We've got a rental firm that wants robot arms for hire: six-axis, floor-standing, for loading machine tools and moving castings. Units go out for a few months, get splashed with coolant and knocked about, then sit in a yard until the next job. Plan on 1,500 a year. Each has to carry 110 kg, gripper included, at 2.3 m from the turning axis to the wrist centre. At full stretch, count the load at the tool face. Close in, its centre can be 400 mm in front of that face and 200 mm to the side. They want at least 300° of swing, 110°/s on the three main axes, 180°/s on the wrist, and positions repeated within 0.2 mm at the tool face.

Their lifting gear stops at 1,000 kg, and the floor spot is 800 by 1,150 mm, sockets included. Sites have a steel foundation plate that we may weld to, but the arm must unbolt again. Tools fit ISO 9409-1-125-6-M10. Our existing cabinet holds the drives and stop circuits. It runs on 400 V three-phase, about 2.5 kW on a normal cycle, and plugs in with a size 16 B power connector, which also brings 24 V, and a 12-pole M23 for measurement. IP67, 5 to 50 °C.

An arm must still know its position after 18 months unplugged. A fitter must be able to free any single joint at the arm, and change a damaged cable set or motor on site without taking the arm apart. We're a machine builder with castings and machining in house, but we can't fine-bore anything over 100 mm or grind gear teeth.

## Design

## What the load does to each joint

The load weighs 110 × 9.81 = 1,079 N. The links give 260 mm from axis 1 to axis 2, 1,015 mm to axis 3, and √(220² + 1,010²) = 1,034 mm to the wrist centre: 2,309 mm in all. The tool face lies 170 mm further.

- Stretched out, the load alone puts 1,079 × 2.219 = 2,390 N m on axis 2. With the arm's own weight I estimate 5,900 N m, still to be tested.
- Close in, the load's centre is √(570² + 200²) = 604 mm from the wrist centre: 652 N m on axes 4 and 5, and 1,079 × 0.2 = 216 N m on axis 6.

## Layout: a clear cable way and few things to look after

| Choice | Alternative | Why it loses |
|---|---|---|
| Motor and brake carry axis 2's weight | Gas-spring balancer | On a 250 mm lever it needs 5,900 / 0.25 = 23.6 kN, and its charge needs checking between hires |
| One-sided lower arm | Two-sided arm | It must span motor 2: 448 mm from the motor's dome to the arm's inner face |
| Motors 5 and 6 in the wrist | Behind the elbow, with nested shafts | Saves about 16.7 kg × 9.81 × 0.9 m = 147 N m, 2.5% of axis 2's load, but fills the forearm where the cables run |
| Spur trains on axes 4 and 5 | Solid cycloidal reducers | Less play, but on axis 4 one would close the cable way; axis 5 then shares axis 4's gears |
| Tapped pads welded to the plate | Holes tapped on site | Eight threads would have to match the base; pads are placed with the base itself |

## Six drives against their loads

| Axis | Needs, N m | Motor × ratio, N m | Joint rated / peak, N m | Top speed |
|---|---|---|---|---|
| 1 | 3,380 to give the load 5 rad/s² (110 × 2.479² × 5) | 30 × 193.9 = 5,820 | 3,100 / 7,750 | 140°/s |
| 2 | 5,900 held | 30 × 252.33 = 7,570 | 6,300 / 15,700 | 125°/s |
| 3 | 1,300 from the load, plus forearm and wrist | 14 × 201 = 2,810 | 2,400 / 6,000 | 140°/s |
| 4 | 652 | 14 × 70.2 = 983 | 690 / 1,500 | 250°/s |
| 5 | 652 | 14 × 60.6 = 848 | 700 / 1,500 | 200°/s |
| 6 | 216 | 4.2 × 81 = 340 | 290 / 720 | 250°/s |

Axis 2 sets the large motor's speed: 125 / 6 × 252.33 = 5,260 rpm, under its 5,400. Its 40 N m brake holds 10,100 N m at the joint.

Cycloidal reducers on axes 1, 2, 3 and 6 bring their own main bearings. Axis 4 runs in two taper roller bearings. Axis 5 has two 100 × 140 mm ball bearings. At peak its gear sees 1,500 / (0.1025 × cos 20°) = 15.6 kN, which loads the nearer bearing with 17.9 kN against its 42 kN rating.

## Lower arm, stops and floor

The lower arm is an iron box 142 mm deep with 11 mm walls. At its oval window, the side walls alone would carry axis 2's full peak at 15,700 / 0.313 = 50 kN over 11 × 120 mm, or 38 MPa.

Axis 1 stops on a steel pin, axes 2 and 3 on rubber dampers. The controller must brake before them. Peak torque on axis 1 puts 7,750 / 0.278 = 27.9 kN on the pin, 100 mm from its seat: about 620 MPa in its 35.85 mm shank, where 42CrMo4 yields near 650. So the pin only just bears it; its seat and the stops of axes 2 and 3 are still to be worked out at peak torque, and none is sized for a hit at full speed; the pin is replaced if one bends it. An arm that breaks through could strike someone, so before release all three stops and their seats must be sized to halt it at full speed with 110 kg at full stretch. This need is missed. On axis 1 the load alone brings 110 × 2.479² × 2.44² / 2 = 2,010 J. Still to be worked out for each axis are the energy of the arm and the motor's rotor, the travel over which the stop takes it up, and the force that this puts on pin, dampers and seats.

Twice axis 2's peak moment pulls 4 × 31.4 / (8 × 0.76) = 21 kN at a floor pad. Its weld, π × 70 × 5 = 1,100 mm², sees 19 MPa.

## Gear teeth we cannot grind

Axes 4 and 5 share their motor pinion and both intermediate gears. Flanks stay as hobbed and hardened, with 0.08 to 0.1 mm of backlash cut in. Each intermediate gear runs on an eccentric axle with 0.3 mm throw. A fitter turns it from outside to set the mesh at its tightest spot, then locks it. The motor slides to set the first mesh.

## Pieces and how they are made

| Pieces | Material | Process and what it asks |
|---|---|---|
| Base, frame, lower arm, arm housing, forearm tube, tilt housing | Ductile iron | Cored sand casting, then machining; draft and 3 mm allowance. Seats over 100 mm are ground |
| Wrist fork, wrist and gear covers, rear box, seal carrier, motor 6 hood | Aluminium A356 | Sand casting; light where it hangs far out. Large seats are milled or turned |
| Motor end covers, 7,500 a year | Aluminium A380 | Die casting, 3 mm walls |
| Gears and their axles | 16MnCr5 | Turned, gears hobbed, carburised; seats ground |
| Tool flange, support shaft, stop pin | 42CrMo4 | Turned |
| Cable tube / seal sleeves | C45 / 100Cr6 | Turned, hardened and ground under the seal lips |
| Lids, plates, hatches, bracket | Steel DC01 | Laser cut, bent where needed |
| Floor pads / battery holder | S355 / stainless spring steel 301 | Turned and tapped / laser cut and bent |
| Cover grip / two circuit boards | S235 / FR4 | Laser cut / etched and placed |
| Gaskets | Foam; nitrile at forearm and wrist | Die cut |
| Dampers / cable cap / guide ring | Nitrile / ABS / acetal | Moulded / injection moulded / turned |

Motors, reducers, bearings, seals, clamps, sockets and oil plugs are bought.

## One cable set from floor to wrist

The harness rises through a 78 mm bore in axis 1, runs inside the lower arm, and enters the forearm from behind. Axis 1 twists it 170° over 0.48 m, or 354° per metre; axis 4 twists it 300° over 0.88 m, or 341° per metre. The cable must therefore bear 360° per metre. Slit grommets close round it after laying, so it goes in and out with its plugs on. Motor 6's leads are a separate set, coiled round axis 5. At -130° about 425 mm of them wind through 580°, at a mean radius of 425 / 10.1 = 42 mm, and 37.5 mm at the inner clamp. A cable made for 7.5 diameters would need 7.5 × 6.9 = 52 mm, so theirs is specified for endless bending at 5 diameters, or 34.5 mm.

## Assembly and work on site

Frame and axis 1 reducer go onto the base, then the lower arm, the finished upper arm, and the wrist, on twelve M10 screws. The harness follows, then boards and covers.

Each motor comes off with four screws, motors 5 and 6 from under a cover. Its brake goes with it, so the arm must be propped first. Two reamed holes across every joint take a gauge to find zero again. Six buttons on the frame each lift one brake; their plungers lie 2 mm down in a collar, so a knee cannot press one. A freed joint can fall, so here too the arm is propped first.

## Check against the brief

| Target | Verdict |
|---|---|
| 2.3 m reach | Met: 2,309 mm |
| 110 kg | To be tested. Axis 2 uses 5,900 of 6,300 N m, and axes 4 and 5 use 652 of 690 and 700 before the wrist's own weight; motor 3 has no reserve stretched out. The weights on axes 3 to 5 and the motors' torque at 50 °C are still to be worked out |
| 300° swing | Met: 340° |
| 110 and 180°/s | Top speeds met: slowest are 125 and 200°/s, though not together with peak torque. Not shown for lifting at full stretch: 110°/s takes 5,900 × 1.92 = 11.3 kW from a 6 kW motor, whose torque at 4,630 rpm must be worked out |
| 0.2 mm repeatability | To be tested. An estimated 2 arcmin of play on axis 5 alone gives 0.10 mm at the tool face; axis 1's gear backlash adds 0.2 / 143 / 33.9 × 2,479 = 0.10 mm. Where the two add up, nothing is left for the other four; if the test fails, axis 1's gears must mesh closer |
| 1,000 kg | Met: 830 kg |
| 800 × 1,150 mm | Met: about 720 × 1,000 mm |
| Foundation plate, unbolting | Met: eight M24 screws |
| Tool face, cabinet plugs | Tool face met: six M10 on 125 mm. Plug sizes met: 16 B and 12-pole M23; their pin layout must be checked against the cabinet |
| 400 V, 2.5 kW | Voltage met; power to be tested |
| IP67, 5 to 50 °C | To be tested. IP67 covers live and oiled rooms; the ways between them drain |
| Knocks, coolant, yard | Not shown. The cable loops over axes 2 and 3 lie open; jackets, seals and paint must be proved before release |
| 18 months unplugged | To be tested: 8.5 Ah / an estimated 0.56 mA = 15,200 h, about 21 months |
| Freeing one joint | Met while the cabinet supplies 24 V; unplugged, no brake lifts, and the rental firm must be asked if one should |
| Cable set and motor change | Motors met, with the arm propped while one is out. Cable set to be tested: on site it is fed blind through the base, whose bottom plate is then out of reach; if that fails, the base needs a side hatch |

Trade-offs I accept:

- Long halts at full stretch go to the brakes, because motor 3 and motor 2's cable have no reserve there. Still open: whether the cabinet can set them in a halt.
- Motor 6's leads bend tightly round axis 5 and take a special cable grade for that.

One change is not yet in the model: its three stops and their seats must still be sized for a hit at full speed.

design.py (build123d, millimetres) builds the pieces and their assembly, and ends with product, the parts list, where each made piece names the folder of its shop programs. Its other words: bodies: what moves as one, the first standing still; joins: how the copies of a body hold; joints: a tree, each at 0 in the pose drawn; couples: gears, screws, belts and cables; order: each copy with the way it comes from, and how far; show: about six seconds of the product at work; stands: false if it is held, hung or bolted down; mounted: what a wall, door or bench holds; yearly: how many are made in a year; spec: the ratings, loads, sizes and flows of such a product; drives: what moves each axis; tools: tool points with their payload; harnesses: wires and cables with their ends, holds and runs, cut to length; tolerances: datums, sizes and fits that matter, by piece. Part 1 of 4:

FILE: design.py
"""Six-axis industrial robot arm, 110 kg at 2.3 m. The robot faces -x; its motor side is -y."""
import math
from functools import cache
from typing import NamedTuple

from build123d import *


STOCK = 3  # machining allowance on castings
LEAD_IN = 0.8  # chamfer at the mouth of every seat
EDGE_BREAK = 0.35  # on the cut edges of pieces that are too large for the tumbler
PITCH = {2.5: 0.45, 3: 0.5, 4: 0.7, 5: 0.8, 6: 1, 8: 1.25, 10: 1.5, 12: 1.75, 16: 2, 20: 1.5, 24: 3}  # M20 is the oil plugs' fine thread
DRILL_POINT = 140
PLATE = 3  # sheet covers
PLUG_SINK = 1.5  # depth of the spot faces that the oil plugs of the gear covers seal on
GASKET, GASKET_SHEET = 1, 1.2
FOAM, FOAM_SHEET, DISTANCE_RING = 2, 3, (6.4, 9)
FOAM_CORD, FOAM_GROOVE = 6, (8, 4)
LIP_LEAD = {80: (2.25, 5), 90: (2.75, 7.5), 100: (2.75, 6), 160: (3.5, 7.5)}  # rise and length of the cone that leads a shaft into its lip seal, DIN 3760
RUNNING, BEARING_FIT = 0.05, 0.01  # play inside bought units; interference of bearing seats


# ---------------------------------------------------------------- Kinds of size
# An outline is a list of circles (a, b, radius) with a band drawn round them; a negative radius is a hollow.
# (a, b) is (y, z) across X, (x, z) across Y and (x, y) across Z. A profile is a list of (radius or inset, level, blend).

def polar(radius, angle, centre=(0, 0)):
    return centre[0] + radius * math.cos(math.radians(angle)), centre[1] + radius * math.sin(math.radians(angle))


def heading(start, end):
    return math.degrees(math.atan2(end[1] - start[1], end[0] - start[0]))


def apex(start, end, from_start, from_end):
    """The spot at these distances from two others, to the left of the line between them."""
    span = math.dist(start, end)
    return polar(from_start, heading(start, end) + math.degrees(math.acos((span ** 2 + from_start ** 2 - from_end ** 2) / (2 * span * from_start))), start)


def ring(count, radius, start=0, centre=(0, 0)):
    return [polar(radius, start + 360 * k / count, centre) for k in range(count)]


def corners(a, b, centre=(0, 0)):
    return [(centre[0] + i * a, centre[1] + j * b) for i, j in ((1, 1), (-1, 1), (-1, -1), (1, -1))]


def both(spots):
    """The spots and their mirror images, in order round the outline."""
    return [*spots, *[(s[0], -s[1], *s[2:]) for s in reversed(spots)]]


def oblong(wide, high, radius, centre=(0, 0)):
    return [(*c, radius) for c in corners(wide / 2 - radius, high / 2 - radius, centre)]


def disc(d, centre=(0, 0)):
    return [(*centre, d / 2)]


def drawn_in(outline, inset):
    return [(a, b, radius - inset) for a, b, radius in outline]


def point(axis, level, spot=(0, 0)):
    a, b = spot[:2]
    return Vector({"X": (level, a, b), "Y": (a, level, b), "Z": (a, b, level)}[axis[-1]])


def sign(way):
    return -1 if way[0] == "-" else 1


def opposite(way):
    return "+-"[sign(way) > 0] + way[-1]


def stand(way, level, spot=(0, 0), turn=0):
    """The place on a face that looks along way, with z out of the face."""
    return Plane(point(way, level, spot), x_dir=point(way, 0, polar(1, turn)), z_dir=point(way, sign(way))).location


def race(radius, track, start, end, play=0):
    """The part of a profile where a bearing's rolling elements lie in their track."""
    step = math.copysign(play, end - start)
    return [(radius - play, start + step), (track - play, start + step), (track - play, end - step), (radius - play, end - step)]


class Facing(NamedTuple):
    """A milled flat. Metal stands up to height over it, and no further than band in from the outline."""
    way: str
    level: float
    outline: list
    height: float = STOCK + 1
    band: float = 0
    cutter: float = 63


class Bore(NamedTuple):
    """A round seat with a lead-in, opened from its cored diameter."""
    way: str
    level: float
    centre: tuple
    d: float
    depth: float
    cored: float = 0


class Groove(NamedTuple):
    """A milled groove for a seal, along the inside of the outline."""
    way: str
    level: float
    outline: list
    wide: float
    depth: float
    cutter: float = 6


class Holes(NamedTuple):
    """Drilled, tapped or reamed holes; seat is the diameter and height of a counterbore over them."""
    way: str
    level: float
    spots: list
    d: float
    depth: float
    kind: str = "drill"
    seat: tuple = ()
    tip: float = DRILL_POINT


class Bolting(NamedTuple):
    """A set of screws whose heads bear at level, and which pass through grip before their thread."""
    way: str
    level: float
    grip: float
    spots: list
    size: int
    length: int

    @property
    def joint(self):
        return self.level - sign(self.way) * self.grip

    @property
    def hole(self):
        return {2.5: 2.9, 3: 3.4, 4: 4.5, 5: 5.5, 6: 6.6, 8: 9, 10: 11, 12: 13.5, 16: 17.5, 24: 28}[self.size]

    def clear(self, *seat):
        return Holes(self.way, self.level, self.spots, self.hole, self.grip + 0.5, "drill", seat)

    def tapped(self):
        return Holes(self.way, self.joint, self.spots, self.size, math.ceil(self.length - self.grip + 1.5 * PITCH[self.size]), "tap")

    def places(self, link=Pos()):
        return [link * stand(self.way, self.level, spot) for spot in self.spots]


class Works(NamedTuple):
    """Inside a motor: the diameters of rotor and stator, and the levels between which the laminations, the brake and the resolver lie."""
    rotor: float
    stator: float
    stack: tuple
    brake: tuple
    resolver: tuple


class Motor(NamedTuple):
    """A servo motor: flange face at z = 0, body toward +z, shaft toward -z. Its sockets (y, diameter, plug) are on the +x side."""
    side: float
    length: float
    flange: float
    pilot: float
    shaft: float
    shaft_length: float
    bolt_offset: float
    bolt: tuple
    works: Works
    o_ring: float
    socket_level: float
    sockets: dict
    dome: tuple = ()
    cover_spots: tuple = ()

    def bolting(self, way, face, centre=(0, 0)):
        return Bolting(way, face + sign(way) * self.flange, self.flange, corners(self.bolt_offset, self.bolt_offset, centre), *self.bolt)

    @property
    def cover_screws(self):
        return Bolting("+Z", self.length + DOME_WALL, DOME_WALL, list(self.cover_spots), 5, 12)


class Stage(NamedTuple):
    """A pair of spur gears."""
    module: float
    pinion: int
    wheel: int
    backlash: float

    def teeth(self, count, start, end):
        return self.module, count, start, end, self.backlash / 2

    @property
    def distance(self):
        return self.module * (self.pinion + self.wheel) / 2

    @property
    def ratio(self):
        return self.wheel / self.pinion

    @property
    def pinion_tip(self):
        return self.module * (self.pinion / 2 + 1)

    @property
    def wheel_tip(self):
        return self.module * (self.wheel / 2 + 1)


class Train(NamedTuple):
    """Three spur stages from a wrist motor to its axis. The first and the second lay gear stand on pads at level."""
    way: str
    level: float
    last: Stage
    motor: tuple
    first: tuple
    second: tuple

    @property
    def axles(self):
        """The seat of each axle and the direction of its throw, which at mid setting is square to the mesh that it sets."""
        return [(polar(-THROW, turn, lay), turn) for lay, mate in ((self.first, self.second), (self.second, (0, 0))) for turn in [heading(lay, mate) + 90]]

    @property
    def locks(self):
        level = LOCK_SEAT + LOCK_WASHER[2]
        return Bolting(self.way, self.level + level, level - AXLE_END, [seat for seat, _ in self.axles], 8, 20)


class Round(NamedTuple):
    """A turned piece along z: steps of (diameter, from, to) outside and inside, its teeth (module, count, from, to, thinning) and a cone (z, rise, length) in place of one chamfer."""
    outer: list
    inner: list = []
    teeth: tuple = ()
    edge: float = 0.5
    cone: tuple = ()


# ---------------------------------------------------------------- Skeleton
SHOULDER = (-260, 625)  # axis 2: x, z
LOWER_ARM = 1015  # axis 2 to axis 3
ELBOW_OFFSET = 220  # axis 3 to axis 4
FOREARM = 1010  # along axis 4 to the wrist centre
FLANGE_OUT = 170  # wrist centre to the tool face
POSE = {1: 0, 2: -32.7, 3: 12.7, 4: 0, 5: 82, 6: 0}
TRAVEL = {1: (-170, 170), 2: (-75, 145), 3: (-180, 70), 4: (-300, 300), 5: (-130, 130), 6: (-360, 360)}
ELBOW = (0, LOWER_ARM)  # axis 3 on the lower arm
DRUM = (0, -ELBOW_OFFSET)  # axis 3 on the arm housing
# Zero references: two reamed holes, one on each side of a joint, that a setting gauge brings into line; axis 2 is set at +2 degrees, axis 3 at -20 and axis 5 at +90.
ZERO_1_AT, ZERO_1_TOP = (80, 201), 236
ZERO_2_RADIUS, ZERO_3_RADIUS, DAMPER_BLOCK_FACE = 237, 175, 122
ZERO_2_AT, ZERO_3_AT = polar(ZERO_2_RADIUS, 92, SHOULDER), polar(ZERO_3_RADIUS, -70, DRUM)
ZERO_HOLES = {"base": Holes("+Z", ZERO_1_TOP, [ZERO_1_AT], 10, 14, "ream"), "frame": Holes("+Z", 324, [ZERO_1_AT], 10, 59, "ream"),  # axis 1
              "frame lug": Holes("+Y", 58, [ZERO_2_AT], 22, 23, "ream"), "shoulder": Holes("-Y", DAMPER_BLOCK_FACE, [(0, ZERO_2_RADIUS)], 10, 16, "ream"),  # axis 2
              "housing lug": Holes("+Y", 90, [ZERO_3_AT], 16, 29, "ream"), "elbow": Holes("-Y", DAMPER_BLOCK_FACE + 2, [(0, LOWER_ARM - ZERO_3_RADIUS)], 10, 14, "ream", (22, 3)),  # axis 3
              "housing": Holes("+Z", 107, [(-172, 0)], 6, 5, "ream"), "tube": Holes("+Z", 88, [(-222, 0)], 6, 8, "ream"),  # axis 4
              "fork": Holes("-X", -124, [(91, -14)], 6, 8, "jig ream"), "tilt": Holes("+Z", 74, [(54, 32)], 6, 8, "jig ream"),  # axis 5
              "nose": Holes("-Z", -74, [(-72, 0)], 6, 8, "jig ream"), "flange": Holes("+Y", 80, [(0, 146)], 6, 8, "jig ream")}  # axis 6

# ---------------------------------------------------------------- Motors and gearing
DOME_WALL, AIR_GAP = 3, 0.75
LARGE_WORKS = Works(102, 148, (34, 162), (172, 202), (202, 216))  # 16 kPa in its air gap give 33 N m without end
MEDIUM_WORKS, SMALL_WORKS = Works(70, 97.6, (26.5, 127), (137, 170), (170, 191)), Works(46, 64, (19.5, 93), (100.5, 124.5), (124.5, 139.5))
LARGE = Motor(158, 226, 14, 130, 32, 56, 64, (10, 30), LARGE_WORKS, 136, 206, {"motor": (-24, 26, "M23 6"), "resolver": (9, 16, "M12 8"), "brake": (32, 11, "M8 3")}, (52, 26), tuple(ring(8, 77, 22.5)))  # axes 1 and 2
MEDIUM = Motor(122, 205, 11, 56, 26, 26, 49, (8, 25), MEDIUM_WORKS, 66, 187, {"motor": (-21, 18, "M12 power 5"), "resolver": (4, 16, "M12 8"), "brake": (25, 11, "M8 3")}, (42, 20), tuple(ring(8, 58, 22.5)))  # axes 3 to 5
SMALL = Motor(80, 150, 7, 44, 11, 24, 32, (6, 16), SMALL_WORKS, 52, 104, {"motor": (-5.5, 12, "lead"), "resolver": (6.5, 9, "lead")})  # axis 6
LEAD_OUTLET = (14, 26, 18)  # height, width and length of the block from which its flying leads run forward along its side
SOCKET_OUT, SOCKET_PLATE = 4, (34, 1.5)
LIFT_HOLE_LEVEL = 28  # on two sides of a motor
BRAKE_AMPS = {1: 0.8, 2: 0.8, 3: 0.6, 4: 0.6, 5: 0.6, 6: 0.4}  # at 24 V
O_RING_CORD, O_RING_GROOVE = 2.5, (3.4, 2)  # face seals
STAGE_1 = Stage(2, 25, 143, 0.2)
STAGE_A, STAGE_B = Stage(1.25, 18, 73, 0.08), Stage(1.5, 28, 97, 0.1)  # alike on axes 4 and 5
STAGE_4, STAGE_5 = Stage(2.5, 19, 95, 0.1), Stage(2.5, 19, 82, 0.1)
REDUCER_RATIO = {1: 33.9, 2: 252.33, 3: 201, 6: 81}
TUBE_SHIM, WRIST_SHIM = (120.2, 133, 0.5), (100.2, 110, 0.5)  # chosen at assembly to set the bearings' play
WRIST_BEARING = (100, 140, 20)  # 61920
FRONT_BEARING, REAR_BEARING = (140, 190, 32), (120, 165, 29)  # 32928 and 32924
TUBE_SEAL, FRONT_SEAL, REAR_SEAL, WRIST_SEAL = (90, 110, 12), (160, 180, 10), (80, 100, 10), (100, 120, 8)
WRIST_JOURNAL, WRIST_SEAT = WRIST_BEARING[0] + BEARING_FIT, WRIST_BEARING[1] - 0.09  # the aluminium seat stays tight at 70 C
FRONT_SEAT, REAR_SEAT = FRONT_BEARING[1] - BEARING_FIT, REAR_BEARING[1] - BEARING_FIT
PINION_SHANK, PRESS, SMALL_PRESS = 16, 0.04, 0.03  # pinions and input gears on the motor shafts
WRIST_PINION = Round([(PINION_SHANK + SMALL_PRESS, 0, MEDIUM.shaft_length), (19, MEDIUM.shaft_length, 29), (2 * STAGE_A.pinion_tip, 29, 48)], [], STAGE_A.teeth(STAGE_A.pinion, 29, 48))
DRIVE_PIN = (6, 10, 28)  # bore, diameter, length: two spring pins back up the screws of each output gear

# The lay gears of axes 4 and 5 run on needles round eccentric axles. Each mesh is set at its tightest spot, from the output back, with the cover on:
# each axle is turned by its slot and locked by its screw
NEEDLE_CAGE, THRUST_WASHER, LOCK_WASHER = (20, 28, 25), (20.1, 35, 1), (8.4, 23, 4)
THROW, MOTOR_SLIDE = 0.3, 0.4
LAY_START, LAY_END, LAY_ROOM, AXLE_END, LOCK_SEAT = 1, 57, 58.2, 72.2, 77  # levels over the pad
FOOT_SEAT, RACE_RELIEF, JOURNAL_SEAT, LAY_BOSS = (24, 15), (22, 2), 18, 42
AXLE = Round([(FOOT_SEAT[0] - 0.02, -14, -0.5), (NEEDLE_CAGE[0], -0.5, 59.5), (JOURNAL_SEAT - 0.02, 59.5, AXLE_END)])
AXLE_O_RING, AXLE_GROOVE, AXLE_SLOT = (15, 1.5), (15.6, 66, 68), (2.5, 2)
FIRST_HUB, SECOND_HUB, HUB_FIT, RACE = 35, 40, 0.02, NEEDLE_CAGE[1]
FIRST_PINION = Round([(FIRST_HUB + HUB_FIT, LAY_START, 18), (38, 18, 37), (2 * STAGE_B.pinion_tip, 37, LAY_END)], [(RACE, LAY_START, 26.3), (24, 26.3, 31.7), (RACE, 31.7, LAY_END)], STAGE_B.teeth(STAGE_B.pinion, 37, LAY_END))
FIRST_WHEEL = Round([(2 * STAGE_A.wheel_tip, 2, 18)], [(FIRST_HUB, 2, 18)], STAGE_A.teeth(STAGE_A.wheel, 2, 18))
SECOND_PINION = Round([(2 * STAGE_5.pinion_tip, LAY_START, 38), (SECOND_HUB + HUB_FIT, 38, LAY_END)], [(RACE, LAY_START, 26.3), (24, 26.3, 31.7), (RACE, 31.7, LAY_END)], STAGE_5.teeth(STAGE_5.pinion, LAY_START, 38))
SECOND_WHEEL = Round([(2 * STAGE_B.wheel_tip, 38, 56.5)], [(SECOND_HUB, 38, 56.5)], STAGE_B.teeth(STAGE_B.wheel, 38, 56.5))

# ---------------------------------------------------------------- Base
PAD_TOP, BASE_RIM, FOOT_TOP, BASE_TOP = 22, 28, 57, 214
BASE_SKIN = [(0, BASE_RIM), (335, BASE_RIM), (332, 147, 8), (312, 151, 10), (205, 203, 20), (189, 205, 3), (187, BASE_TOP + STOCK), (0, BASE_TOP + STOCK)]
BASE_CEILING = 186
BASE_ROOM = [(0, BASE_RIM - 1), (321, BASE_RIM - 1), (317, 132, 12), (205, BASE_CEILING - STOCK, 20), (43, BASE_CEILING - STOCK), (42, BASE_TOP + 5), (0, BASE_TOP + 5)]
RIB_COUNT = 25
RIB_ANGLES = [180 + 360 * (k + 0.5) / RIB_COUNT for k in range(-10, 10) if k not in (-1, 0)]
RIB = oblong(100, 34, 9, (262, 0)), [(0, 138), (4, 187, 3)]
RIB_ROOM = oblong(70, 22, 10, (267, 0)), [(0, 130), (6, 175, 3)]  # cored from below
FOOT = [(300, 106, 14), (387, 90, 18), (421, 0, 60), (387, -90, 18), (300, -106, 14)], [(0, BASE_RIM), (1, FOOT_TOP + 2, 6)]  # drawn along its diagonal
FOOT_CHEEKS = [(290, 44, 12), (392, 46, 12), (334, 137, 12), (290, 137, 12)], [(0, -104, 9), (0, 104, 9)]
FOOT_POCKET = oblong(200, 160, 24, (438, 0)), [(1, FOOT_TOP + 2, 7), (-1, 170)]
FLOOR_CIRCLE, FLOOR_PAIR = 760, 7.5
FLOOR_SPOTS = [polar(FLOOR_CIRCLE / 2, 45 + 90 * k + side * FLOOR_PAIR) for k in range(4) for side in (-1, 1)]
FLOOR_WASHER, PAD_COLLAR = (25, 44, 4), 32
FLOOR_BOLTS = Bolting("+Z", FOOT_TOP + FLOOR_WASHER[2], FOOT_TOP + FLOOR_WASHER[2] - PAD_COLLAR, FLOOR_SPOTS, 24, 60)
# Weld-down pads: on site they are placed with the base, and welded all round to the steel foundation plate (throat 5, 170 kN each)
FLOOR_PAD = Round([(70, 0, PAD_TOP), (35.7, PAD_TOP, PAD_COLLAR)], [(FLOOR_BOLTS.size, 0, PAD_COLLAR)], edge=1.5)
GUIDE_SPOTS = corners(322, 318) + corners(281, 318)  # locating sleeves and jacking screws
DRAIN_CHANNEL = [(-400, 66, 16), (-300, 72, 16), (-236, 140, 16), (-234, 260, 16), (-400, 260, 16)], [(0, -42, 10), (0, 42, 10)]
DRAIN_WALLS = [(-328, 150, 12), (-331, 20, 12), (-290, 54, 12), (-212, 134, 12), (-212, 184, 12), (-262, 171, 12)], [(0, -60, 6), (0, 60, 6)]
BASE_LEDGE, BASE_LEDGE_ANGLES = (oblong(14, 44, 3, (328.5, 0)), [(0, 124), (0.6, 144, 2)]), (-103.5, -76.5)
BOX_FRONT, BOX_REAR, BOX_TOP, BOX_WIDE = 363, 611, 191, 486
TUNNEL = both([(215, 95, 20), (357.5, 229, 11)]), [(0, BASE_RIM), (3, 194, 5)]
TUNNEL_ROOM = both([(215, 70, 20), (336, 180, 14)]), [(0, BASE_RIM - 1), (5, 181, 8)]
CABLE_WINDOW = oblong(170, 84, 20, (0, 88))
# Where it enters a sealed room, the harness is water-blocked on its board. A slit grommet is wrapped round it there after laying, and pushed into a seat that passes every plug.
GROMMET_LENGTH, GROMMET_SQUEEZE = 20, 0.12  # the squeeze is a share of its wall
GROMMET_SIZE = {"Bundle": (22, 60), "Pair": (26, 60), "Frame": (22, 50), "Wrist": (19, 50)}  # bore and seat
BOX_GROMMETS_AT, BOX_GROMMET_FACE = {"Bundle": (38, 86), "Pair": (-38, 86)}, BOX_FRONT + 12  # the pair is the cables to motors 1 and 2
STOP_RADIUS = 278
STOP_BLOCK = oblong(64, 48, 6, (STOP_RADIUS, 0)), [(0, 190), (1, 240, 4)]
DRAIN_1 = ("-X", -218, (0, 168))
DRAIN_BOSS, UNION_FACE = (oblong(34, 34, 8, (-197, 0)), [(1, 150, 4), (0, 190)]), -180
SUMP, SUMP_PORT, ELBOW_FITTING = (166, 3), (-77.5, 0), (22, 26)  # a hose leads from the sump to the drain plug
UNION_LENGTH, FITTING_THREAD = 20, 10
REDUCER_1_FACE, FRAME_FOOT = 208, 259
CARRIER_1_BOLTS = Bolting("-Z", BASE_CEILING, REDUCER_1_FACE - BASE_CEILING, ring(16, 105), 16, 50)
TUBE_SCREWS = Bolting("-Z", BASE_CEILING - 6, 6, ring(4, 58, 45), 6, 16)
CABLE_TUBE_TOP = 370
CABLE_TUBE = Round([(134, TUBE_SCREWS.level, BASE_CEILING), (89.95, BASE_CEILING, CABLE_TUBE_TOP)], [(78, TUBE_SCREWS.level, CABLE_TUBE_TOP)], edge=1.5, cone=(CABLE_TUBE_TOP, *LIP_LEAD[TUBE_SEAL[0]]))
BOTTOM_PLATE = [(0, 0, 333), (301, -231, -40), (352, -190, 9), (352, 190, 9), (301, 231, -40)]
WEEP_HOLE = disc(10, (-120, 0))
BOTTOM_SCREWS = Bolting("-Z", BASE_RIM - PLATE, PLATE, both([polar(316, 160), polar(316, 130), polar(316, 48)]), 6, 16)
BOX_SCREWS = Bolting("+X", BOX_FRONT + 12, 12, [(-150, 60), (150, 60), (-150, 156), (0, 156), (150, 156)], 6, 30)
BOX_OUTLINE, BOX_PAD = oblong(254, BOX_WIDE, 16, (490.5, 0)), oblong(40, 330, 12, (377, 0))
BOX_SKIN, BOX_FLOOR = [(4, 7, 5), (0, BOX_TOP + STOCK)], 14
BOX_ROOM = oblong(230, BOX_WIDE - 18, 16, (490, 0)), [(0, BOX_FLOOR, 5), (0, BOX_TOP - 11, 5)]
BOX_LEDGE = [(609, 114, 3), (626, 200, 3), (609, 200, 3)]
LID, LID_SHEET = oblong(264, BOX_WIDE + 4, 14, (496, 0)), 5
LID_SCREWS = Bolting("+Z", BOX_TOP + LID_SHEET, LID_SHEET, both([(378, 87), (600, 229)]), 6, 16)
LID_GROOVE, LID_FLANGE = Groove("+Z", BOX_TOP, both([(406, 218, 20), (570, 218, 20), (592, 196, 20)]), *FOAM_GROOVE), 13  # it runs inside the screws
PANEL, PANEL_SHEET = oblong(280, 100, 8, (0, 68)), 5
PANEL_WINDOW, PANEL_PAD = oblong(200, 60, 12, (0, 68)), (oblong(290, 110, 8, (0, 67)), [(1, BOX_REAR - 9, 2), (0, BOX_REAR)])
PANEL_GROOVE = Groove("+X", BOX_REAR, oblong(224, 84, 24, (0, 68)), *FOAM_GROOVE)
PANEL_SCREWS = Bolting("+X", BOX_REAR + PANEL_SHEET, PANEL_SHEET, corners(130, 38, (0, 68)), 6, 16)
EARTH_WASHER = (6.4, 11, 0.7)  # toothed, between the ring terminal and a bare milled boss
EARTH_SCREW = Bolting("+Z", 53 + EARTH_WASHER[2], 1 + EARTH_WASHER[2], [(470, -150)], 6, 16)
POWER_AT, SIGNAL_AT, SOCKET_REAR = (-25, 68), (70, 68), BOX_REAR - 16
POWER_CUTOUT = oblong(86, 35, 3, POWER_AT)  # bulkhead housing of size 16 B
POWER_SCREWS = Bolting("+X", PANEL_SCREWS.level + 4, 4, corners(103 / 2, 32 / 2, POWER_AT), 4, 10)
SIGNAL_CUTOUT = disc(20, SIGNAL_AT)  # M23 receptacle with a 26 mm square flange
SIGNAL_SCREWS = Bolting("+X", PANEL_SCREWS.level + 3, 3, corners(19.8 / 2, 19.8 / 2, SIGNAL_AT), 2.5, 8)

# ---------------------------------------------------------------- Axis 1 reducer
CASE_1 = [(131, 219), (184, 219), (184, 243), (190, 243), (190, FRAME_FOOT), (164.98, FRAME_FOOT), (164.98, 272), (160, 274), (160, 300), (142, 300), (142, 312), (62.05, 312), (62.05, 307), (131, 307), *race(131, 141, 290, 232)]
CARRIER_1 = [(48, REDUCER_1_FACE), (129.98, REDUCER_1_FACE), (129.98, 222), (130.95, 222), *race(131, 141, 232, 290, RUNNING), (130.95, 306), (62.05, 306), (62.05, 268), (48, 268)]
INPUT_1 = [(48, 268.1), (62, 268.1), (62, 312.1), (78, 312.1), (78, 322), (54.98, 322), (54.98, 328), (48, 328)]
CASE_1_BOLTS = Bolting("-Z", 243, FRAME_FOOT - 243, ring(16, 179, 11.25), 12, 40)
DUST_SEAL = [(129.95, BASE_TOP), (189, BASE_TOP), (189, 217), (167, 217), (164, 219), (156, 219), (156, 217), (129.95, 217)]  # its lip runs inside the case bolts
CENTRE_GEAR = Round([(2 * STAGE_1.wheel_tip, 322, 340)], [(110, 322, 329), (250, 329, 340)], STAGE_1.teeth(STAGE_1.wheel, 322, 340))
CENTRE_GEAR_SCREWS = Bolting("+Z", 329, 7, ring(8, 68), 6, 16)
PINION_1 = Round([(2 * STAGE_1.pinion_tip, 0, 22), (44, 22, 42)], [(LARGE.shaft - PRESS, 0, 42)], STAGE_1.teeth(STAGE_1.pinion, 0, 22))
MOTOR_1_AT, MOTOR_1_FACE, PINION_1_AT = (STAGE_1.distance, 0), 375, 320

# ---------------------------------------------------------------- Frame
FRAME_DISC = [(0, FRAME_FOOT - STOCK), (199, FRAME_FOOT - STOCK), (204, 326, 10), (134, 372, 30), (0, 372)]
FRAME_BLOCK = both([(-172, 88, 15), (-160, 203, 12), (85, 203, 12), (120, 130, 15)]), [(0, 266, 3), (0, 324, 6)]
FRAME_BAR = oblong(58, 380, 7, (164, 0)), [(0, 267, 4), (0, 320, 4)]
FORK_LIFT_HOLES = [(-215, (-141, 298)), (-190, (166, 293))]  # y, then x and z
FRAME_DIMPLE = Holes("-X", -198, [(45, 280)], 14, 7, tip=118)
FRAME_PAD = oblong(42, 20, 4, (-144, -204)), [(0, 316), (0.5, 328, 1.5)]
MOTOR_1_PEDESTAL = oblong(170, 170, 30, MOTOR_1_AT), [(22, 300, 6), (0, 350, 12), (0, MOTOR_1_FACE + STOCK)]
TOWER = [(321, [(-280, 8, 42), (-120, -85, 55), (22, -70, 60), (22, 52, 60), (-120, 59, 55)]),
         (400, [(-346, 27, 31), (-120, -52, 55), (20, -40, 55), (20, 55, 55), (-120, 57, 55)]),
         (480, [(-378, 35, 23), (-110, -27, 50), (0, -20, 50), (0, 55, 50), (-110, 57, 50)]),
         (570, [(-380, 36, 22), (-110, 10, 36), (-22, 12, 36), (-22, 50, 36), (-110, 52, 36)]),
         (670, [(-370, 36, 20), (-140, 32, 22), (-62, 33, 22), (-62, 38, 22), (-140, 39, 22)]),
         (755, [(-340, 36, 18), (-170, 33, 20), (-122, 34, 20), (-122, 37, 20), (-170, 38, 20)])]
TOWER_ROOM = [(384, oblong(233, 146, 42, (-56.5, 24))), (480, oblong(205, 136, 36, (-68, 22))), (560, oblong(150, 82, 24, (-78, 31)))]
NOSE_ROOMS = [[(-248, oblong(84, 92, 24, (12, 388))), (-140, oblong(128, 150, 30, (18, 438)))], [(-326, oblong(40, 104, 16, (25, 445))), (-190, oblong(86, 134, 20, (13, 448)))]]
TOWER_WINDOW, TOWER_LUG = oblong(130, 240, 30, (32, 517)), corners(18, 9, (-13, 595))
SHOULDER_FACE, MOTOR_2_FACE = 60, -50
SHOULDER_DRUM = [(0, -36), (104, -36, 20), (158, 3, 12), (178, 3, 5), (185, -3, 5), (202, 2, 14), (203, SHOULDER_FACE + STOCK), (0, SHOULDER_FACE + STOCK)]
SHOULDER_ROOM = [(0, -80), (62, -80), (62, -18, 4), (98, -18, 12), (134, 14, 8), (137, 36, 3), (152, 40), (152, 100), (0, 100)]
SHOULDER_WALL = [(0, -90), (112, -90), (112, -28), (150, 6), (152, 20), (184, 22), (184, 44), (222, 44), (222, 140), (0, 140)]  # metal round the oil room and the arm's hub
HUB_CLEARANCE = 416
REDUCER_1_ROOM = [(0, 225), (162, 225), (163, 312, 8), (150, 345, 6), (52, 345), (52, 400), (0, 400)]
PINION_1_ROOM = [(0, 312), (36, 312, 6), (62, 346, 10), (62, 410), (0, 410)]
TUBE_SEAL_AT = 348
MOTOR_2_PAD = oblong(160, 160, 15, SHOULDER), [(0, MOTOR_2_FACE - STOCK), (-6, 0)]
DRUM_BOSSES, DRUM_BOSS_FACE = [polar(160, 85, SHOULDER), polar(129, 136, SHOULDER), polar(131, 225, SHOULDER)], -30
DRUM_PIP = polar(168, 180, SHOULDER)
DRAIN_2 = ("-Y", -66, (-277, 471))
FILL_1, FILL_2 = ("+Z", 373, (72, 122)), ("-Y", -38, (-152, 668))
OIL_WAY = [(SHOULDER[0], SHOULDER[1] - 85, 16), (*DRAIN_2[2], 13)]
ZERO_2_LUG = [(-340, 800, 10), (-172, 800, 10), (-218, 872, 14), (-314, 872, 14)], [(0, 36, 4), (0, ZERO_HOLES["frame lug"].level, 4)]
STOP_PIN = Round([(38, 0, 46), (42, 46, 117), (35.85, 117, 165)], edge=1)
STOP_PIN_FILLET = LEAD_IN  # at both shoulders
STOP_PIN_AT, STOP_PIN_SEAT, STOP_PIN_SCREW = (-STOP_RADIUS, 0), 321, 348
NOSE_DRAIN = Holes("-Z", STOP_PIN_SEAT, [(-240, 12)], 8, 26)  # lets water out of the lowest point of the nose
STOP_PIN_PAD = oblong(48, 36, 6, (-282, 342)), [(1, -42, 2), (0, -10)]
SHOULDER_DAMPER, ELBOW_DAMPER = (265, 17), (188, 22)  # radius, and angle to each side of the lower arm
SHOULDER_HORNS = [polar(SHOULDER_DAMPER[0], angle, SHOULDER) for angle in (262, -12)]  # axis 2 stops
HORN_TIP = 141
SHOULDER_HORN = [(0, 20), (36.8, 20, 4), (37, 30), (36, 74, 20), (25.4, 118, 20), (25, HORN_TIP, 4), (0, HORN_TIP)]  # it swells toward its root, below the dampers

# The measurement box on the frame
RECESS = [(-222, 432, 34), (-62, 414, 19), (-46, 455, 21), (-97, 556, 22), (-228, 498, 29)]
RECESS_FACE, RECESS_FLOOR, RECESS_WALL = -165, -62, 9
RECESS_CORNER = oblong(14, 48, 3, (-34, 455)), -96, RECESS_FLOOR + 1  # keeps 8 mm of wall toward the tower's window
PLATE_FACE = RECESS_FACE - FOAM - PLATE
PLATE_SCREWS = Bolting("-Y", PLATE_FACE, FOAM + PLATE, [(-64, 406), (-97, 568), (-160, 404)], 6, 16)
BATTERY_AT = (-228, 466)
BATTERY_SCREWS = Bolting("-Y", PLATE_FACE - FOAM - PLATE, 2 * (FOAM + PLATE), [(BATTERY_AT[0], BATTERY_AT[1] + k) for k in (-52, 52)], 6, 20)
BATTERY_HATCH = [(*BATTERY_SCREWS.spots[0], 8), (BATTERY_AT[0] + 6, 442, 17), (BATTERY_AT[0] + 6, 490, 17), (*BATTERY_SCREWS.spots[1], 8), (BATTERY_AT[0] - 6, 490, 17), (BATTERY_AT[0] - 6, 442, 17)]
BATTERY, BATTERY_LIFT = (26, 52, 54), 42
BATTERY_OPENING = oblong(BATTERY[0] + 6, BATTERY[1] + 8, 5, BATTERY_AT)
HOLDER = (0.8, 36, 80)  # sheet, width, height
HOLDER_BEND, HOLDER_FLARE, HOLDER_PRELOAD = 3.2, (8, 30), 2.5  # radius; length and angle; degrees that each jaw is bent further than it sits
HOLDER_SCREWS = Bolting("-Y", RECESS_FLOOR - HOLDER[0], HOLDER[0], [(BATTERY_AT[0], BATTERY_AT[1] + k) for k in (-10, 10)], 5, 12)
BUTTONS, BUTTON_D, BUTTON_HIGH = [(-190, 497), (-170, 497), (-150, 497), (-133, 477), (-133, 457), (-133, 433)], 16, 2.5
BUTTON_THREAD, BUTTON_NUT, BUTTON_O_RING = (12, 0.75, 12), (14, 2), (12, 1)  # M12 x 0.75 in a 12.2 hole
BUTTON_WELL = (10, 2)  # diameter and depth: the plunger lies sunk in its fixed collar, so that only a fingertip lifts a brake
VENT_AT, VENT_D = (-179, 447), 24
TEST_SCREW = Bolting("-Y", PLATE_FACE, 0, [(-105, 521)], 4, 10)  # closes the port for the leak test
COVER_GRIP, COVER_GRIP_AT = (44, 20, 8), ((-57, 470), 125)
BOARD, BOARD_AT = (102, 100, 1.6), (-155, 470)
BRAKE_SOCKETS, MEASURE_SOCKETS = [(-22, 4), (18, 12)], [(-33, 6), (45, 22), (6, 22)]  # Micro-Fit 3.0 along the rear edge: pin 1, poles
SOCKET_ROW = BOARD[0] / 2 - 9
BOARD_POSTS = [(-200, 426), (-152, 426), (-200, 514), (-128, 514)]
POST_LENGTH, SPACER_LENGTH = 20, 20
BRAKE_BOARD_Y = PLATE_FACE + POST_LENGTH
MEASURE_BOARD_Y = BRAKE_BOARD_Y + BOARD[2] + SPACER_LENGTH
GLAND_AT, GLAND_FACE, GLAND_BOSS = (-128, 458), -14, (66, 30)

# ---------------------------------------------------------------- Axis 2 and 3 reducers
OUTPUT_2, OUTPUT_3, ELBOW_FACE, MOTOR_3_FACE = 170, 158, 95, 5
CASE_2 = [(136, 45), (154.98, 45), (154.98, SHOULDER_FACE), (178, SHOULDER_FACE), (178, 125), (155, 125), (155, 152), (136, 152), *race(136, 147, 140, 66)]
CARRIER_2 = [(22.05, 44), (135.95, 44), *race(136, 147, 66, 140, RUNNING), (135.95, OUTPUT_2), (80, OUTPUT_2), (80, 156), (22.05, 156)]
INPUT_2 = [((LARGE.shaft - PRESS) / 2, y) for y in (8, -36)] + [(22, -36), (22, 152), (20, 154), (0, 154), (0, 8)]
CASE_2_BOLTS = Bolting("+Y", 125, 125 - SHOULDER_FACE, ring(30, 168, 0, SHOULDER), 12, 90)
CARRIER_2_BOLTS = Bolting("+Y", OUTPUT_2 + 22, 22, ring(21, 101, 270), 16, 50)
CASE_3 = [(105, 80), (121.98, 80), (121.98, ELBOW_FACE), (146, ELBOW_FACE), (146, 115), (122, 115), (122, 146), (105, 146), *race(105, 113, 138, 92)]
CARRIER_3 = [(16.05, 70), (104.95, 70), *race(105, 113, 92, 138, RUNNING), (104.95, OUTPUT_3), (68, OUTPUT_3), (68, 146), (16.05, 146)]
INPUT_3 = [(0, MOTOR_3_FACE), *[((PINION_SHANK + SMALL_PRESS) / 2, MOTOR_3_FACE + k) for k in (0, MEDIUM.shaft_length)], (16, MOTOR_3_FACE + MEDIUM.shaft_length), (16, 142), (14, 144), (0, 144)]
CASE_3_BOLTS = Bolting("+Y", 115, 115 - ELBOW_FACE, ring(24, 136, 7.5, DRUM), 10, 40)
CARRIER_3_BOLTS = Bolting("+Y", OUTPUT_3 + 22, 22, ring(18, 87, 0, ELBOW), 12, 40)
CASE_O_RINGS = {1: 335, 2: 313, 3: 249, 6: 124}
CARRIER_O_RINGS = {1: 170, 2: 170, 3: 144}

# ---------------------------------------------------------------- Lower arm
ARM_INNER, ARM_PARTING, ARM_OUTER, ARM_WALL = 146, 208, 288, 11
ARM_OUTLINE = [(0, 0, 200), (0, 150, 193), (1032, 880, -900), (*ELBOW, 140), (-1032, 880, -900), (0, 150, 193)]
ARM_SKIN = [(15, ARM_INNER, 5), (1, 174, 12), (0, ARM_PARTING - 3), (-1, ARM_PARTING), (0, ARM_PARTING + 3), (2, 268, 12), (20, ARM_OUTER, 8)]
ARM_ROOM = [(22, ARM_INNER + ARM_WALL, 5), (12, 179, 8), (13, 263, 8), (25, ARM_OUTER - ARM_WALL, 5)]
ARM_BACK = [(214, -260), (214, 10, 200), (296, 250), (296, 950), (228, 1190)]  # y, z: the outer face falls toward both hubs
SHOULDER_SKIRT = [(0, 65), (194, 65, 3), (196.5, 180), (0, 180)]
ELBOW_SKIRT = [(0, 129), (135, 129, 2), (136.5, 180), (0, 180)]
SHOULDER_CUP = [(0, 64), (184, 64), (181, 142, 12), (150, 161, 8), (0, 161)]
ELBOW_CUP = [(0, 128), (127, 128), (126, 149, 2), (0, 149)]
SHOULDER_WELL = [(0, 195), (138, 195, 8), (142, 300), (0, 300)]
ELBOW_WELL = [(0, 183), (108, 183, 6), (112, 300), (0, 300)]
SHOULDER_HUB = [(0, 140), (205, 140), (205, 160), (152, 186), (154, 300), (0, 300)]
ELBOW_HUB = [(0, 140), (142, 140), (142, 162), (121, 176), (124, 300), (0, 300)]
GATE_PAD = oblong(44, 20, 3, (0, LOWER_ARM + 131)), [(0, ARM_PARTING), (0.5, ARM_PARTING + 25)]
ARM_HOLLOW = (90, 925)  # z
ARM_PORTS = [(oblong(84, 44, 18, (0, 223)), 100, 200), (oblong(84, 62, 22, (0, 238)), 860, 940)]  # cable ways
ARM_WINDOW = [(0, 467, 33), (0, 501, 33)]
ARM_PIPS = corners(70, 66, (0, 484))
EDGE_PADS = [[(-172, 328, 8), (-169.5, 358, 8)], [(-152.5, 556, 8), (-150, 586, 8)]], [(0, ARM_PARTING), (0.5, ARM_PARTING + 18, 2)]
EDGE_PIP = (-179, 139)
DAMPER = (26, 50, 22)
DAMPER_SEAT = ARM_INNER - 2
DAMPERS = [(polar(SHOULDER_DAMPER[0], 90 + k * SHOULDER_DAMPER[1]), k * SHOULDER_DAMPER[1]) for k in (-1, 1)] + [(polar(ELBOW_DAMPER[0], 270 + k * ELBOW_DAMPER[1], ELBOW), k * ELBOW_DAMPER[1]) for k in (-1, 1)]
DAMPER_SCREWS = Bolting("-Y", DAMPER_SEAT - 7, 7, [spot for spot, _ in DAMPERS], 6, 16)
DAMPER_BLOCKS = [[(-45, 232, 7), (45, 232, 7), (61, 286, 7), (-61, 286, 7)], [(-57, 816, 7), (57, 816, 7), (42, 852, 7), (-42, 852, 7)]]
DAMPER_BEDS = [[(-80, 226, 12), (80, 226, 12), (96, 284, 12), (-96, 284, 12)], [(-88, 812, 12), (88, 812, 12), (72, 866, 12), (-72, 866, 12)]]

# ---------------------------------------------------------------- Arm housing and axis 4 (origin on axis 4, over axis 3)
NOSE, CASE_FRONT, CASE_FLOOR, CASE_SPLIT, CASE_REAR = -190, 190, 210, 257, 294
BARREL = [(0, NOSE - STOCK), (105, NOSE - STOCK), (108, -150, 40), (111, -120, 40), (111, 200), (0, 200)]
BARREL_ROOM = [(0, -225), (92, -225), (92, -155), (86, -155), (86, -138), (98, -122, 8), (98, 150, 8), (74, 168), (74, 184), (79.5, 184), (79.5, 220), (0, 220)]
ELBOW_DRUM = [(0, 14), (85, 15, 30), (138, 30, 14), (150, 46, 14), (151, ELBOW_FACE + STOCK), (0, ELBOW_FACE + STOCK)]
ELBOW_ROOM = [(0, -25), (25, -25), (25, 29), (82, 30, 20), (116, 44, 10), (119, 130), (0, 130)]
NECK = [(*DRUM, 143), (172, -70, 34), (-132, -60, 30)], [(20, 34, 6), (0, 56, 8), (0, 92, 6)]
NECK_RIB = [(-40, -250, 100), (-20, -60, 30), (-112, -60, 26)], [(14, 22, 5), (0, 40)]
MOTOR_3_PAD = oblong(134, 134, 14, DRUM), [(0, MOTOR_3_FACE - STOCK), (-3, 32)]
ELBOW_HORNS = [[(-164, -192, 6), (-212, -185, 6), (-212, -160, 6), (-150, -138, 6)], disc(48, polar(ELBOW_DAMPER[0], 125, DRUM))]  # axis 3 stops
NECK_PROW = [(-262, oblong(30, 18, 8, (-128, 48))), (-170, oblong(70, 42, 12, (-133, 42))), (-66, oblong(96, 104, 16, (-132, 22)))]
HORN_GUSSET = [(-178, -168, 20), (-120, -215, 20), (-100, -70, 20)], [(10, 62, 5), (0, 90)]
ZERO_3_LUG = [(46, -346, 30), (*ZERO_3_AT, 22)], [(0, 62, 4), (0, ZERO_HOLES["housing lug"].level, 4)]
DRUM_PADS = [[(k * 55, -332), (k * 88, -306)] for k in (-1, 1)]
DRUM_PAD_FACE = 15
DRAIN_3 = ("-Y", 10, (4, -320))
FILL_3 = ("-Y", 10, (92, -185))
RIDGE = [(-12, -42, 24), (200, -42, 24)], [(-6, 60), (0, 118, 8)]
RIDGE_BOSSES, RIDGE_BOSS_FACE = [(0, 72), (110, 72)], -100
MOTOR_4_AT, MOTOR_4_FACE = (-205, -36), 187
MOTOR_4_HOLES = MEDIUM.bolting("-X", MOTOR_4_FACE, MOTOR_4_AT).tapped()
GEAR_CASE = [(-4, 0, 146), (-242, 42, 48), (-243, -86, 45), (-24, -42, 118)]
CASE_RIM = 17
CASE_LUGS = [(oblong(12, 30, 4, (-280.5, -62)), [(0, 164, 2), (0, 204)]), (oblong(24, 14, 4, (-262, 64)), [(0, 183, 2), (0, 204)])]
COVER_LUG = oblong(26, 26, 5, (-108, -153)), [(0, CASE_SPLIT - STOCK), (1, 280, 3)]
NOSE_TAPS = Holes("-Y", -107, [(-178, 0), (-164, -11)], 5, 6, "tap")
LAY_4_AT = apex((0, 0), MOTOR_4_AT, STAGE_4.distance, 70)
TRAIN_4 = Train("+X", MOTOR_4_FACE + WRIST_PINION.teeth[2], STAGE_4, MOTOR_4_AT, apex(MOTOR_4_AT, LAY_4_AT, STAGE_A.distance, STAGE_B.distance), LAY_4_AT)
CASE_SCREWS = Bolting("+X", CASE_SPLIT + 20, 20, [polar(137.5, a, GEAR_CASE[0]) for a in (-50, -16, 18, 56, 96)] + [(-145, 107), (-258, 78), (-281, 18), (-280, -52), (-258, -119), (-140, -136), (-20, -151)], 6, 30)
CASE_DOWELS = [polar(137.5, 37, GEAR_CASE[0]), (-228, -125)]
DOWEL = (6, 20)
CASE_PLUGS = [("+X", CASE_REAR - PLUG_SINK, spot) for spot in ((-150, 62), (-232, -72))]
FRONT_CUP_SEAT, REAR_CUP_SEAT = -152, CASE_FLOOR - REAR_BEARING[2]
NOSE_SPIGOT = NOSE + 3  # centres the seal carrier in the bearing's seat
FRONT_SEAL_AT = -204
NOSE_RING = [(87, -208), (104, -208, 4), (106, NOSE_SPIGOT + STOCK), (87, NOSE_SPIGOT + STOCK)]
CARRIER_BACK = [(FRONT_SEAT / 2 - LEAD_IN, NOSE_SPIGOT), (FRONT_SEAT / 2 - 0.035, NOSE_SPIGOT - LEAD_IN), (FRONT_SEAT / 2 - 0.035, NOSE)]  # as turned
NOSE_O_RING = 195  # the seal carrier lies metal to metal on the nose, with this ring in its back
CARRIER_BORE = [(FRONT_SEAL[1] / 2 + LEAD_IN, NOSE_SPIGOT), (FRONT_SEAL[1] / 2, NOSE_SPIGOT - LEAD_IN), (FRONT_SEAL[1] / 2, FRONT_SEAL_AT)]  # as turned
NOSE_SCREWS = Bolting("-X", NOSE - 12, 12, ring(3, 113, 112), 8, 25)
NOSE_EAR, NOSE_LUG = 13, [(-14, -104), (14, -104)]

TUBE_SHOULDER, BULL_4_HUB = 218, CASE_FLOOR + TUBE_SHIM[2]  # the gear is screwed to the shoulder, and its hub holds the rear bearing
BULL_4 = Round([(TUBE_SHIM[1], BULL_4_HUB, TUBE_SHOULDER), (2 * STAGE_4.wheel_tip, TUBE_SHOULDER, 253)], [(REAR_BEARING[0], BULL_4_HUB, TUBE_SHOULDER), (82, TUBE_SHOULDER, 238), (206, 238, 253)], STAGE_4.teeth(STAGE_4.wheel, TUBE_SHOULDER, 253))
BULL_4_BOLTS, BULL_4_PINS = Bolting("+X", 238, 238 - TUBE_SHOULDER, both(ring(12, 50)[1:6]), 10, 40), ring(2, 50)
REAR_SEAL_AT, REAR_SEAL_LIP = 276, 4
GUIDE_RING = Round([(156, 0, 4), (116, 4, 16)], [(56, 0, 16)], edge=1.5)
GUIDE_SCREWS = Bolting("+X", CASE_REAR + 4, 4, ring(3, 70, 100), 5, 12)
CAP_WALL, CAP_MOUTH = 3, 222  # the cable leaves at this angle
CAP = [(0, 82), (76, 82, 22), (83, CAP_WALL, 2), (98, CAP_WALL), (98, 0), (0, 0)]
CAP_ROOM = [(0, 82 - CAP_WALL), (73.3, 82 - CAP_WALL, 19), (80.4, -1), (0, -1)]
CAP_SCREWS = Bolting("+X", CASE_REAR + CAP_WALL, CAP_WALL, ring(3, 91, CAP_MOUTH + 60), 5, 12)
BRACKET, BRACKET_AT = (3, 24, 62, 62), (242, -236, -146)  # sheet, width, foot, leg; its outer corner
TIE_DROP, TIE_SLOT, TIE_APART = 40, (7, 3.5), 16
BRACKET_SCREWS = Bolting("-Z", BRACKET_AT[2] - BRACKET[0], BRACKET[0], [(BRACKET_AT[0], BRACKET_AT[1] + k) for k in (34, 52)], 6, 16)

# ---------------------------------------------------------------- Forearm tube
WRIST_JOINT, WRIST_FLANGE = 450, 107  # from the wrist centre; radius
TUBE_FRONT = WRIST_JOINT - FOREARM
# The screws stand 9 mm outside the tube's swell, for a straight driver; the two places in line with the hatch stay free.
WRIST_BOLTS = Bolting("+X", TUBE_FRONT + 17, 17, both(ring(14, 97, 180 / 14)[:6]), 10, 40)
FRONT_SLEEVE = Round([(FRONT_SEAL[0], -211, -185)], [(150, -211, -185)], cone=(-185, *LIP_LEAD[FRONT_SEAL[0]]))
REAR_SLEEVE = Round([(REAR_SEAL[0], 270, 292)], [(72, 270, 292)], cone=(292, *LIP_LEAD[REAR_SEAL[0]]))
(FRONT_LAND, FRONT_STEP), (REAR_LAND, REAR_STEP) = (((sleeve.inner[0][0] + shrink) / 2, sleeve.inner[0][1]) for sleeve, shrink in ((FRONT_SLEEVE, 0.1), (REAR_SLEEVE, 0.06)))
WRIST_SPIGOT = 150
TUBE_NOSE = [(74.2, TUBE_FRONT - 5), (74.92, TUBE_FRONT - 4.2), (74.92, TUBE_FRONT), (WRIST_FLANGE - 1, TUBE_FRONT), (WRIST_FLANGE, TUBE_FRONT + 1), (WRIST_FLANGE, WRIST_BOLTS.level + 4)]  # as turned
TUBE_TAIL = [(REAR_LAND - LEAD_IN, 292), (REAR_LAND, 290), (REAR_LAND, REAR_STEP), (40, REAR_STEP), (40, TUBE_SHOULDER), (59.2, TUBE_SHOULDER), (59.98, TUBE_SHOULDER - LEAD_IN), (59.98, 209), (60.01, 208), (60.01, 176), (66, 170),
             (66, -146), (70.02, -150), (70.02, FRONT_CUP_SEAT - FRONT_BEARING[2]), (FRONT_LAND - 0.4, FRONT_CUP_SEAT - FRONT_BEARING[2]), (FRONT_LAND, -185), (FRONT_LAND, FRONT_STEP), (92, FRONT_STEP)]  # as turned
TUBE_SKIN = [(0, TUBE_FRONT - 9), (78, TUBE_FRONT - 7.5), (80, TUBE_FRONT - 5), (WRIST_FLANGE + STOCK, TUBE_FRONT - 2), (WRIST_FLANGE + STOCK, WRIST_BOLTS.level + 1.5), (81, WRIST_BOLTS.level + 3.8), (81, -450, 20), (88, -436, 12), (88, -208),
             (78, -207), (78, -181), (73, -180), (73, -148), (69, -143), (69, 172), (63, 178), (63, TUBE_SHOULDER + STOCK), (43, TUBE_SHOULDER + STOCK + 1, 3), (43, 295), (0, 296)]
TUBE_ROOM = [(0, TUBE_FRONT - 60), (66, TUBE_FRONT - 60), (66, -520), (70, -500), (70, -446), (78, -430), (78, -240, 10), (55, -190, 20), (55, 140, 30), (31, 185, 30), (31, 345), (0, 345)]
HATCH = [(-383, -16, 29), (-300, -16, 29), (-270, 0, 22), (-300, 16, 29), (-383, 16, 29)]
HATCH_OPENING = [(-353, 0, 38), (-311, 0, 38)]
HATCH_FACE = -90
HATCH_SCREWS = Bolting("-Y", HATCH_FACE - GASKET - 2, GASKET + 2, [(-400, 12), (-400, -12), (-260, 0)], 6, 16)

# ---------------------------------------------------------------- Wrist (origin at its centre)
GAP, CABLE_FACE, GEAR_FACE, GEAR_FLOOR, BEARING_TOP, MOTOR_5_FACE = 85, -127, 146, 98, 109, 80
CABLE_CHEEK, GEAR_CHEEK = [(-2, 0, 105), (320, 0, 93)], [(0, 0, 126), (262, 0, 92)]
CHEEK_RIM = 16
FORK_BODY = [(196, oblong(200, 176, 26)), (300, oblong(218, 200, 48)), (390, oblong(214, 208, 84)), (WRIST_JOINT, oblong(202, 202, 100))]
FORK_COLLAR = [(0, 414), (98, 414), (WRIST_FLANGE, 424, 10), (WRIST_FLANGE, WRIST_JOINT + STOCK), (0, WRIST_JOINT + STOCK)]
COLLAR_TAP = Holes("-Y", -91, [(443, -50)], 6, 6, "tap", (10, 8))
FORK_ROOM = [(310, oblong(150, 164, 44, (-4, 0))), (390, oblong(176, 176, 78)), (424, oblong(150, 150, 72))]
WRIST_WEB, WEB_HOLE = 440, GROMMET_SIZE["Wrist"][1]  # the face of the web that closes the wrist
CHEEK_RING, BEARING_BOSS = 168, 162
CHEEK_RIBS, CROTCH_RIBS = [[(108, k * 68), (146, k * 50)] for k in (-1, 1)], [[(-GAP, k * 36), (GAP, k * 36)] for k in (-1, 1)]
MOTOR_5_AT = (STAGE_5.distance + STAGE_B.distance + STAGE_A.distance, 0)
MOTOR_5_HOLES = MEDIUM.bolting("-Y", MOTOR_5_FACE, MOTOR_5_AT).tapped()
TRAIN_5 = Train("+Y", MOTOR_5_FACE + WRIST_PINION.teeth[2], STAGE_5, MOTOR_5_AT, (STAGE_5.distance + STAGE_B.distance, 0), (STAGE_5.distance, 0))
MOTOR_5_ROOM, MOTOR_5_PAD = oblong(154, 158, 22, (MOTOR_5_AT[0] + 5, 0)), oblong(109, 119, 11, MOTOR_5_AT)
COVER_FACE = -157
COVER_GASKET, COVER_GASKET_SHEET = 1.5, 2
COVER_SKIN = [(0, CABLE_FACE - COVER_GASKET + STOCK), (1, -137, 6), (33, COVER_FACE, 10)]
COVER_ROOM = [(7, CABLE_FACE + STOCK), (8, -135, 3), (35, COVER_FACE + 5, 8)]
COVER_RIM_SPOTS, COVER_MID_SPOTS = both([(-73, 63), (34, 93), (145, 89), (256, 85), (372, 63)]), both([(118, 33)])
COVER_SCREWS = Bolting("-Y", CABLE_FACE - 7, 7, COVER_RIM_SPOTS + COVER_MID_SPOTS, 6, 16)
COVER_TAPS = both([(89, 38)])
POST_SEAL = (6.6, 14)  # under the cover's two middle screws
GEAR_COVER_FACE = 166
GEAR_HUMP, HUMP_WALL, HUMP_FACE = [(*TRAIN_5.second, 88), (*TRAIN_5.first, 44)], 8, 179  # over the lay gears
GEAR_COVER_SCREWS = Bolting("+Y", GEAR_FACE + 6, 6, both([polar(118, 160), polar(118, 122), polar(118, 84), (100, 106), (190, 94), polar(84, 78, GEAR_CHEEK[1]), polar(84, 26, GEAR_CHEEK[1])]), 6, 16)
GEAR_COVER_DOWELS, GEAR_COVER_SLOT = [polar(118, 141), (232, -88.5)], 15  # hole and slot both run through the cover's rim, outside the oil
WRIST_PLUGS = [("+Y", GEAR_COVER_FACE - PLUG_SINK, spot) for spot in ((300, 30), (-20, -72))]
ZERO_BLOCK = oblong(30, 28, 4, (-108, -14))
CHEEK_LUG = [(-88, 22, 10), (-84, 76, 16), (-20, 90, 12)], [(0, -122, 5), (0, -92, 5)]
HUB_RIM, HUB_FACE, SUPPORT_FACE = 77, 73, 124
HUB_RECESS, HUB_O_RING, HUB_CONE = 104, 85, (HUB_FACE, *LIP_LEAD[WRIST_SEAL[0]])  # each journal ends in a cone, on an O-ring outside its screws
SEALING_CAP, SEALING_CAP_AT = (100, 10), 116  # keeps the oil from the gear's screws
BULL_5 = Round([(49.98, HUB_FACE - 5, HUB_FACE), (WRIST_JOURNAL, HUB_FACE, BEARING_TOP), (WRIST_SHIM[1], BEARING_TOP, 111), (2 * STAGE_5.wheel_tip, 111, 146)],
               [(90, HUB_FACE + 15, SEALING_CAP_AT), (SEALING_CAP[0], SEALING_CAP_AT, 127), (176, 127, 146)], STAGE_5.teeth(STAGE_5.wheel, 111, 146), cone=HUB_CONE)
BULL_5_BOLTS, BULL_5_PINS = Bolting("+Y", HUB_FACE + 15, 15, both(ring(12, 36)[1:6]), 10, 30), ring(2, 36)
SUPPORT_SHAFT = Round([(53.98, HUB_FACE - 5, HUB_FACE), (WRIST_JOURNAL, HUB_FACE, BEARING_TOP + WRIST_SHIM[2]), (WRIST_SHIM[1], BEARING_TOP + WRIST_SHIM[2], 111), (126, 111, SUPPORT_FACE)], [(44, HUB_FACE - 5, HUB_FACE + 12), (86, HUB_FACE + 12, SUPPORT_FACE)], cone=HUB_CONE)
SUPPORT_BOLTS = Bolting("-Y", -HUB_FACE - 12, 12, ring(9, 35)[1:], 8, 25)  # none stands over the lead channel

# ---------------------------------------------------------------- Tilt housing and axis 6
TILT_FRONT, MOTOR_6_FACE, TILT_REAR = -100, -58, 70
TILT_NOSE = [(0, TILT_FRONT - STOCK), (78, TILT_FRONT - STOCK), (78, -84, 3), (74, -80, 3), (74, -62, 6), (56, -48), (0, -48)]
TILT_NOSE_ROOM = [(0, -130), (57, -130), (57, -76, 5), (19, -76), (19, -40), (0, -40)]
TILT_BOX, TILT_ROOM = oblong(134, 124, 24), oblong(97, 98, 14, (-1.5, 0))
LEAD_CHANNEL = oblong(30, 32, 5, (-43, 0))  # the leads of motor 6 go ahead of it, along this channel and out through the support shaft
TILT_HUB = 126
TILT_LUG = oblong(24, 22, 4, *ZERO_HOLES["tilt"].spots), [(-1, 56), (0, ZERO_HOLES["tilt"].level, 2)]
MOTOR_6_HOLES = SMALL.bolting("+X", MOTOR_6_FACE).tapped()
MOTOR_6_HOOD = [(0, TILT_REAR + GASKET - STOCK), (0.2, TILT_REAR + 6), (12, TILT_REAR + 6, 1), (14, 106, 9)]
MOTOR_6_HOOD_ROOM = [(17, TILT_REAR - STOCK), (19, 101, 4)]
HOOD_SCREWS = Bolting("+X", TILT_REAR + 5, 5, [(61, 30), (61, -30), (-61, 30), (-61, -30), (0, 56), (0, -56)], 5, 12)
OUTPUT_6 = -142  # this reducer is packed with grease and has no oil plugs
CASE_6 = [(54, -92), (59.98, -92), (59.98, TILT_FRONT), (78, TILT_FRONT), (78, -118), (64, -118), (64, -136), (54, -136), *race(54, 58, -131, -104)]
CARRIER_6 = [(9.05, -86), (53.95, -86), *race(54, 58, -104, -131, RUNNING), (53.95, OUTPUT_6), (0, OUTPUT_6), (0, -130), (9.05, -130)]
INPUT_6 = [((SMALL.shaft - SMALL_PRESS) / 2, x) for x in (-83, -66)] + [(9, -66), (9, -128), (8, -129), (0, -129), (0, -83)]
CASE_6_BOLTS = Bolting("-X", -118, 18, ring(24, 71, 7.5), 6, 30)
TOOL_FLANGE = Round([(160, 138, FLANGE_OUT)], [(108, 138, -OUTPUT_6), (30, -OUTPUT_6, 154), (80, 154, FLANGE_OUT)], edge=1)  # ISO 9409-1-125-6-M10: 160 h8, 80 H7
FLANGE_BOLTS = Bolting("-X", -154, 12, ring(12, 32), 8, 25)
TOOL_CIRCLE = 125

# ---------------------------------------------------------------- Cable clamps: way, level, screw, direction from screw to cable, bundle
CLAMP_WIDE, CLAMP_BAND, CLAMP_FOOT, CLAMP_REACH = 18, 2, 4, 11
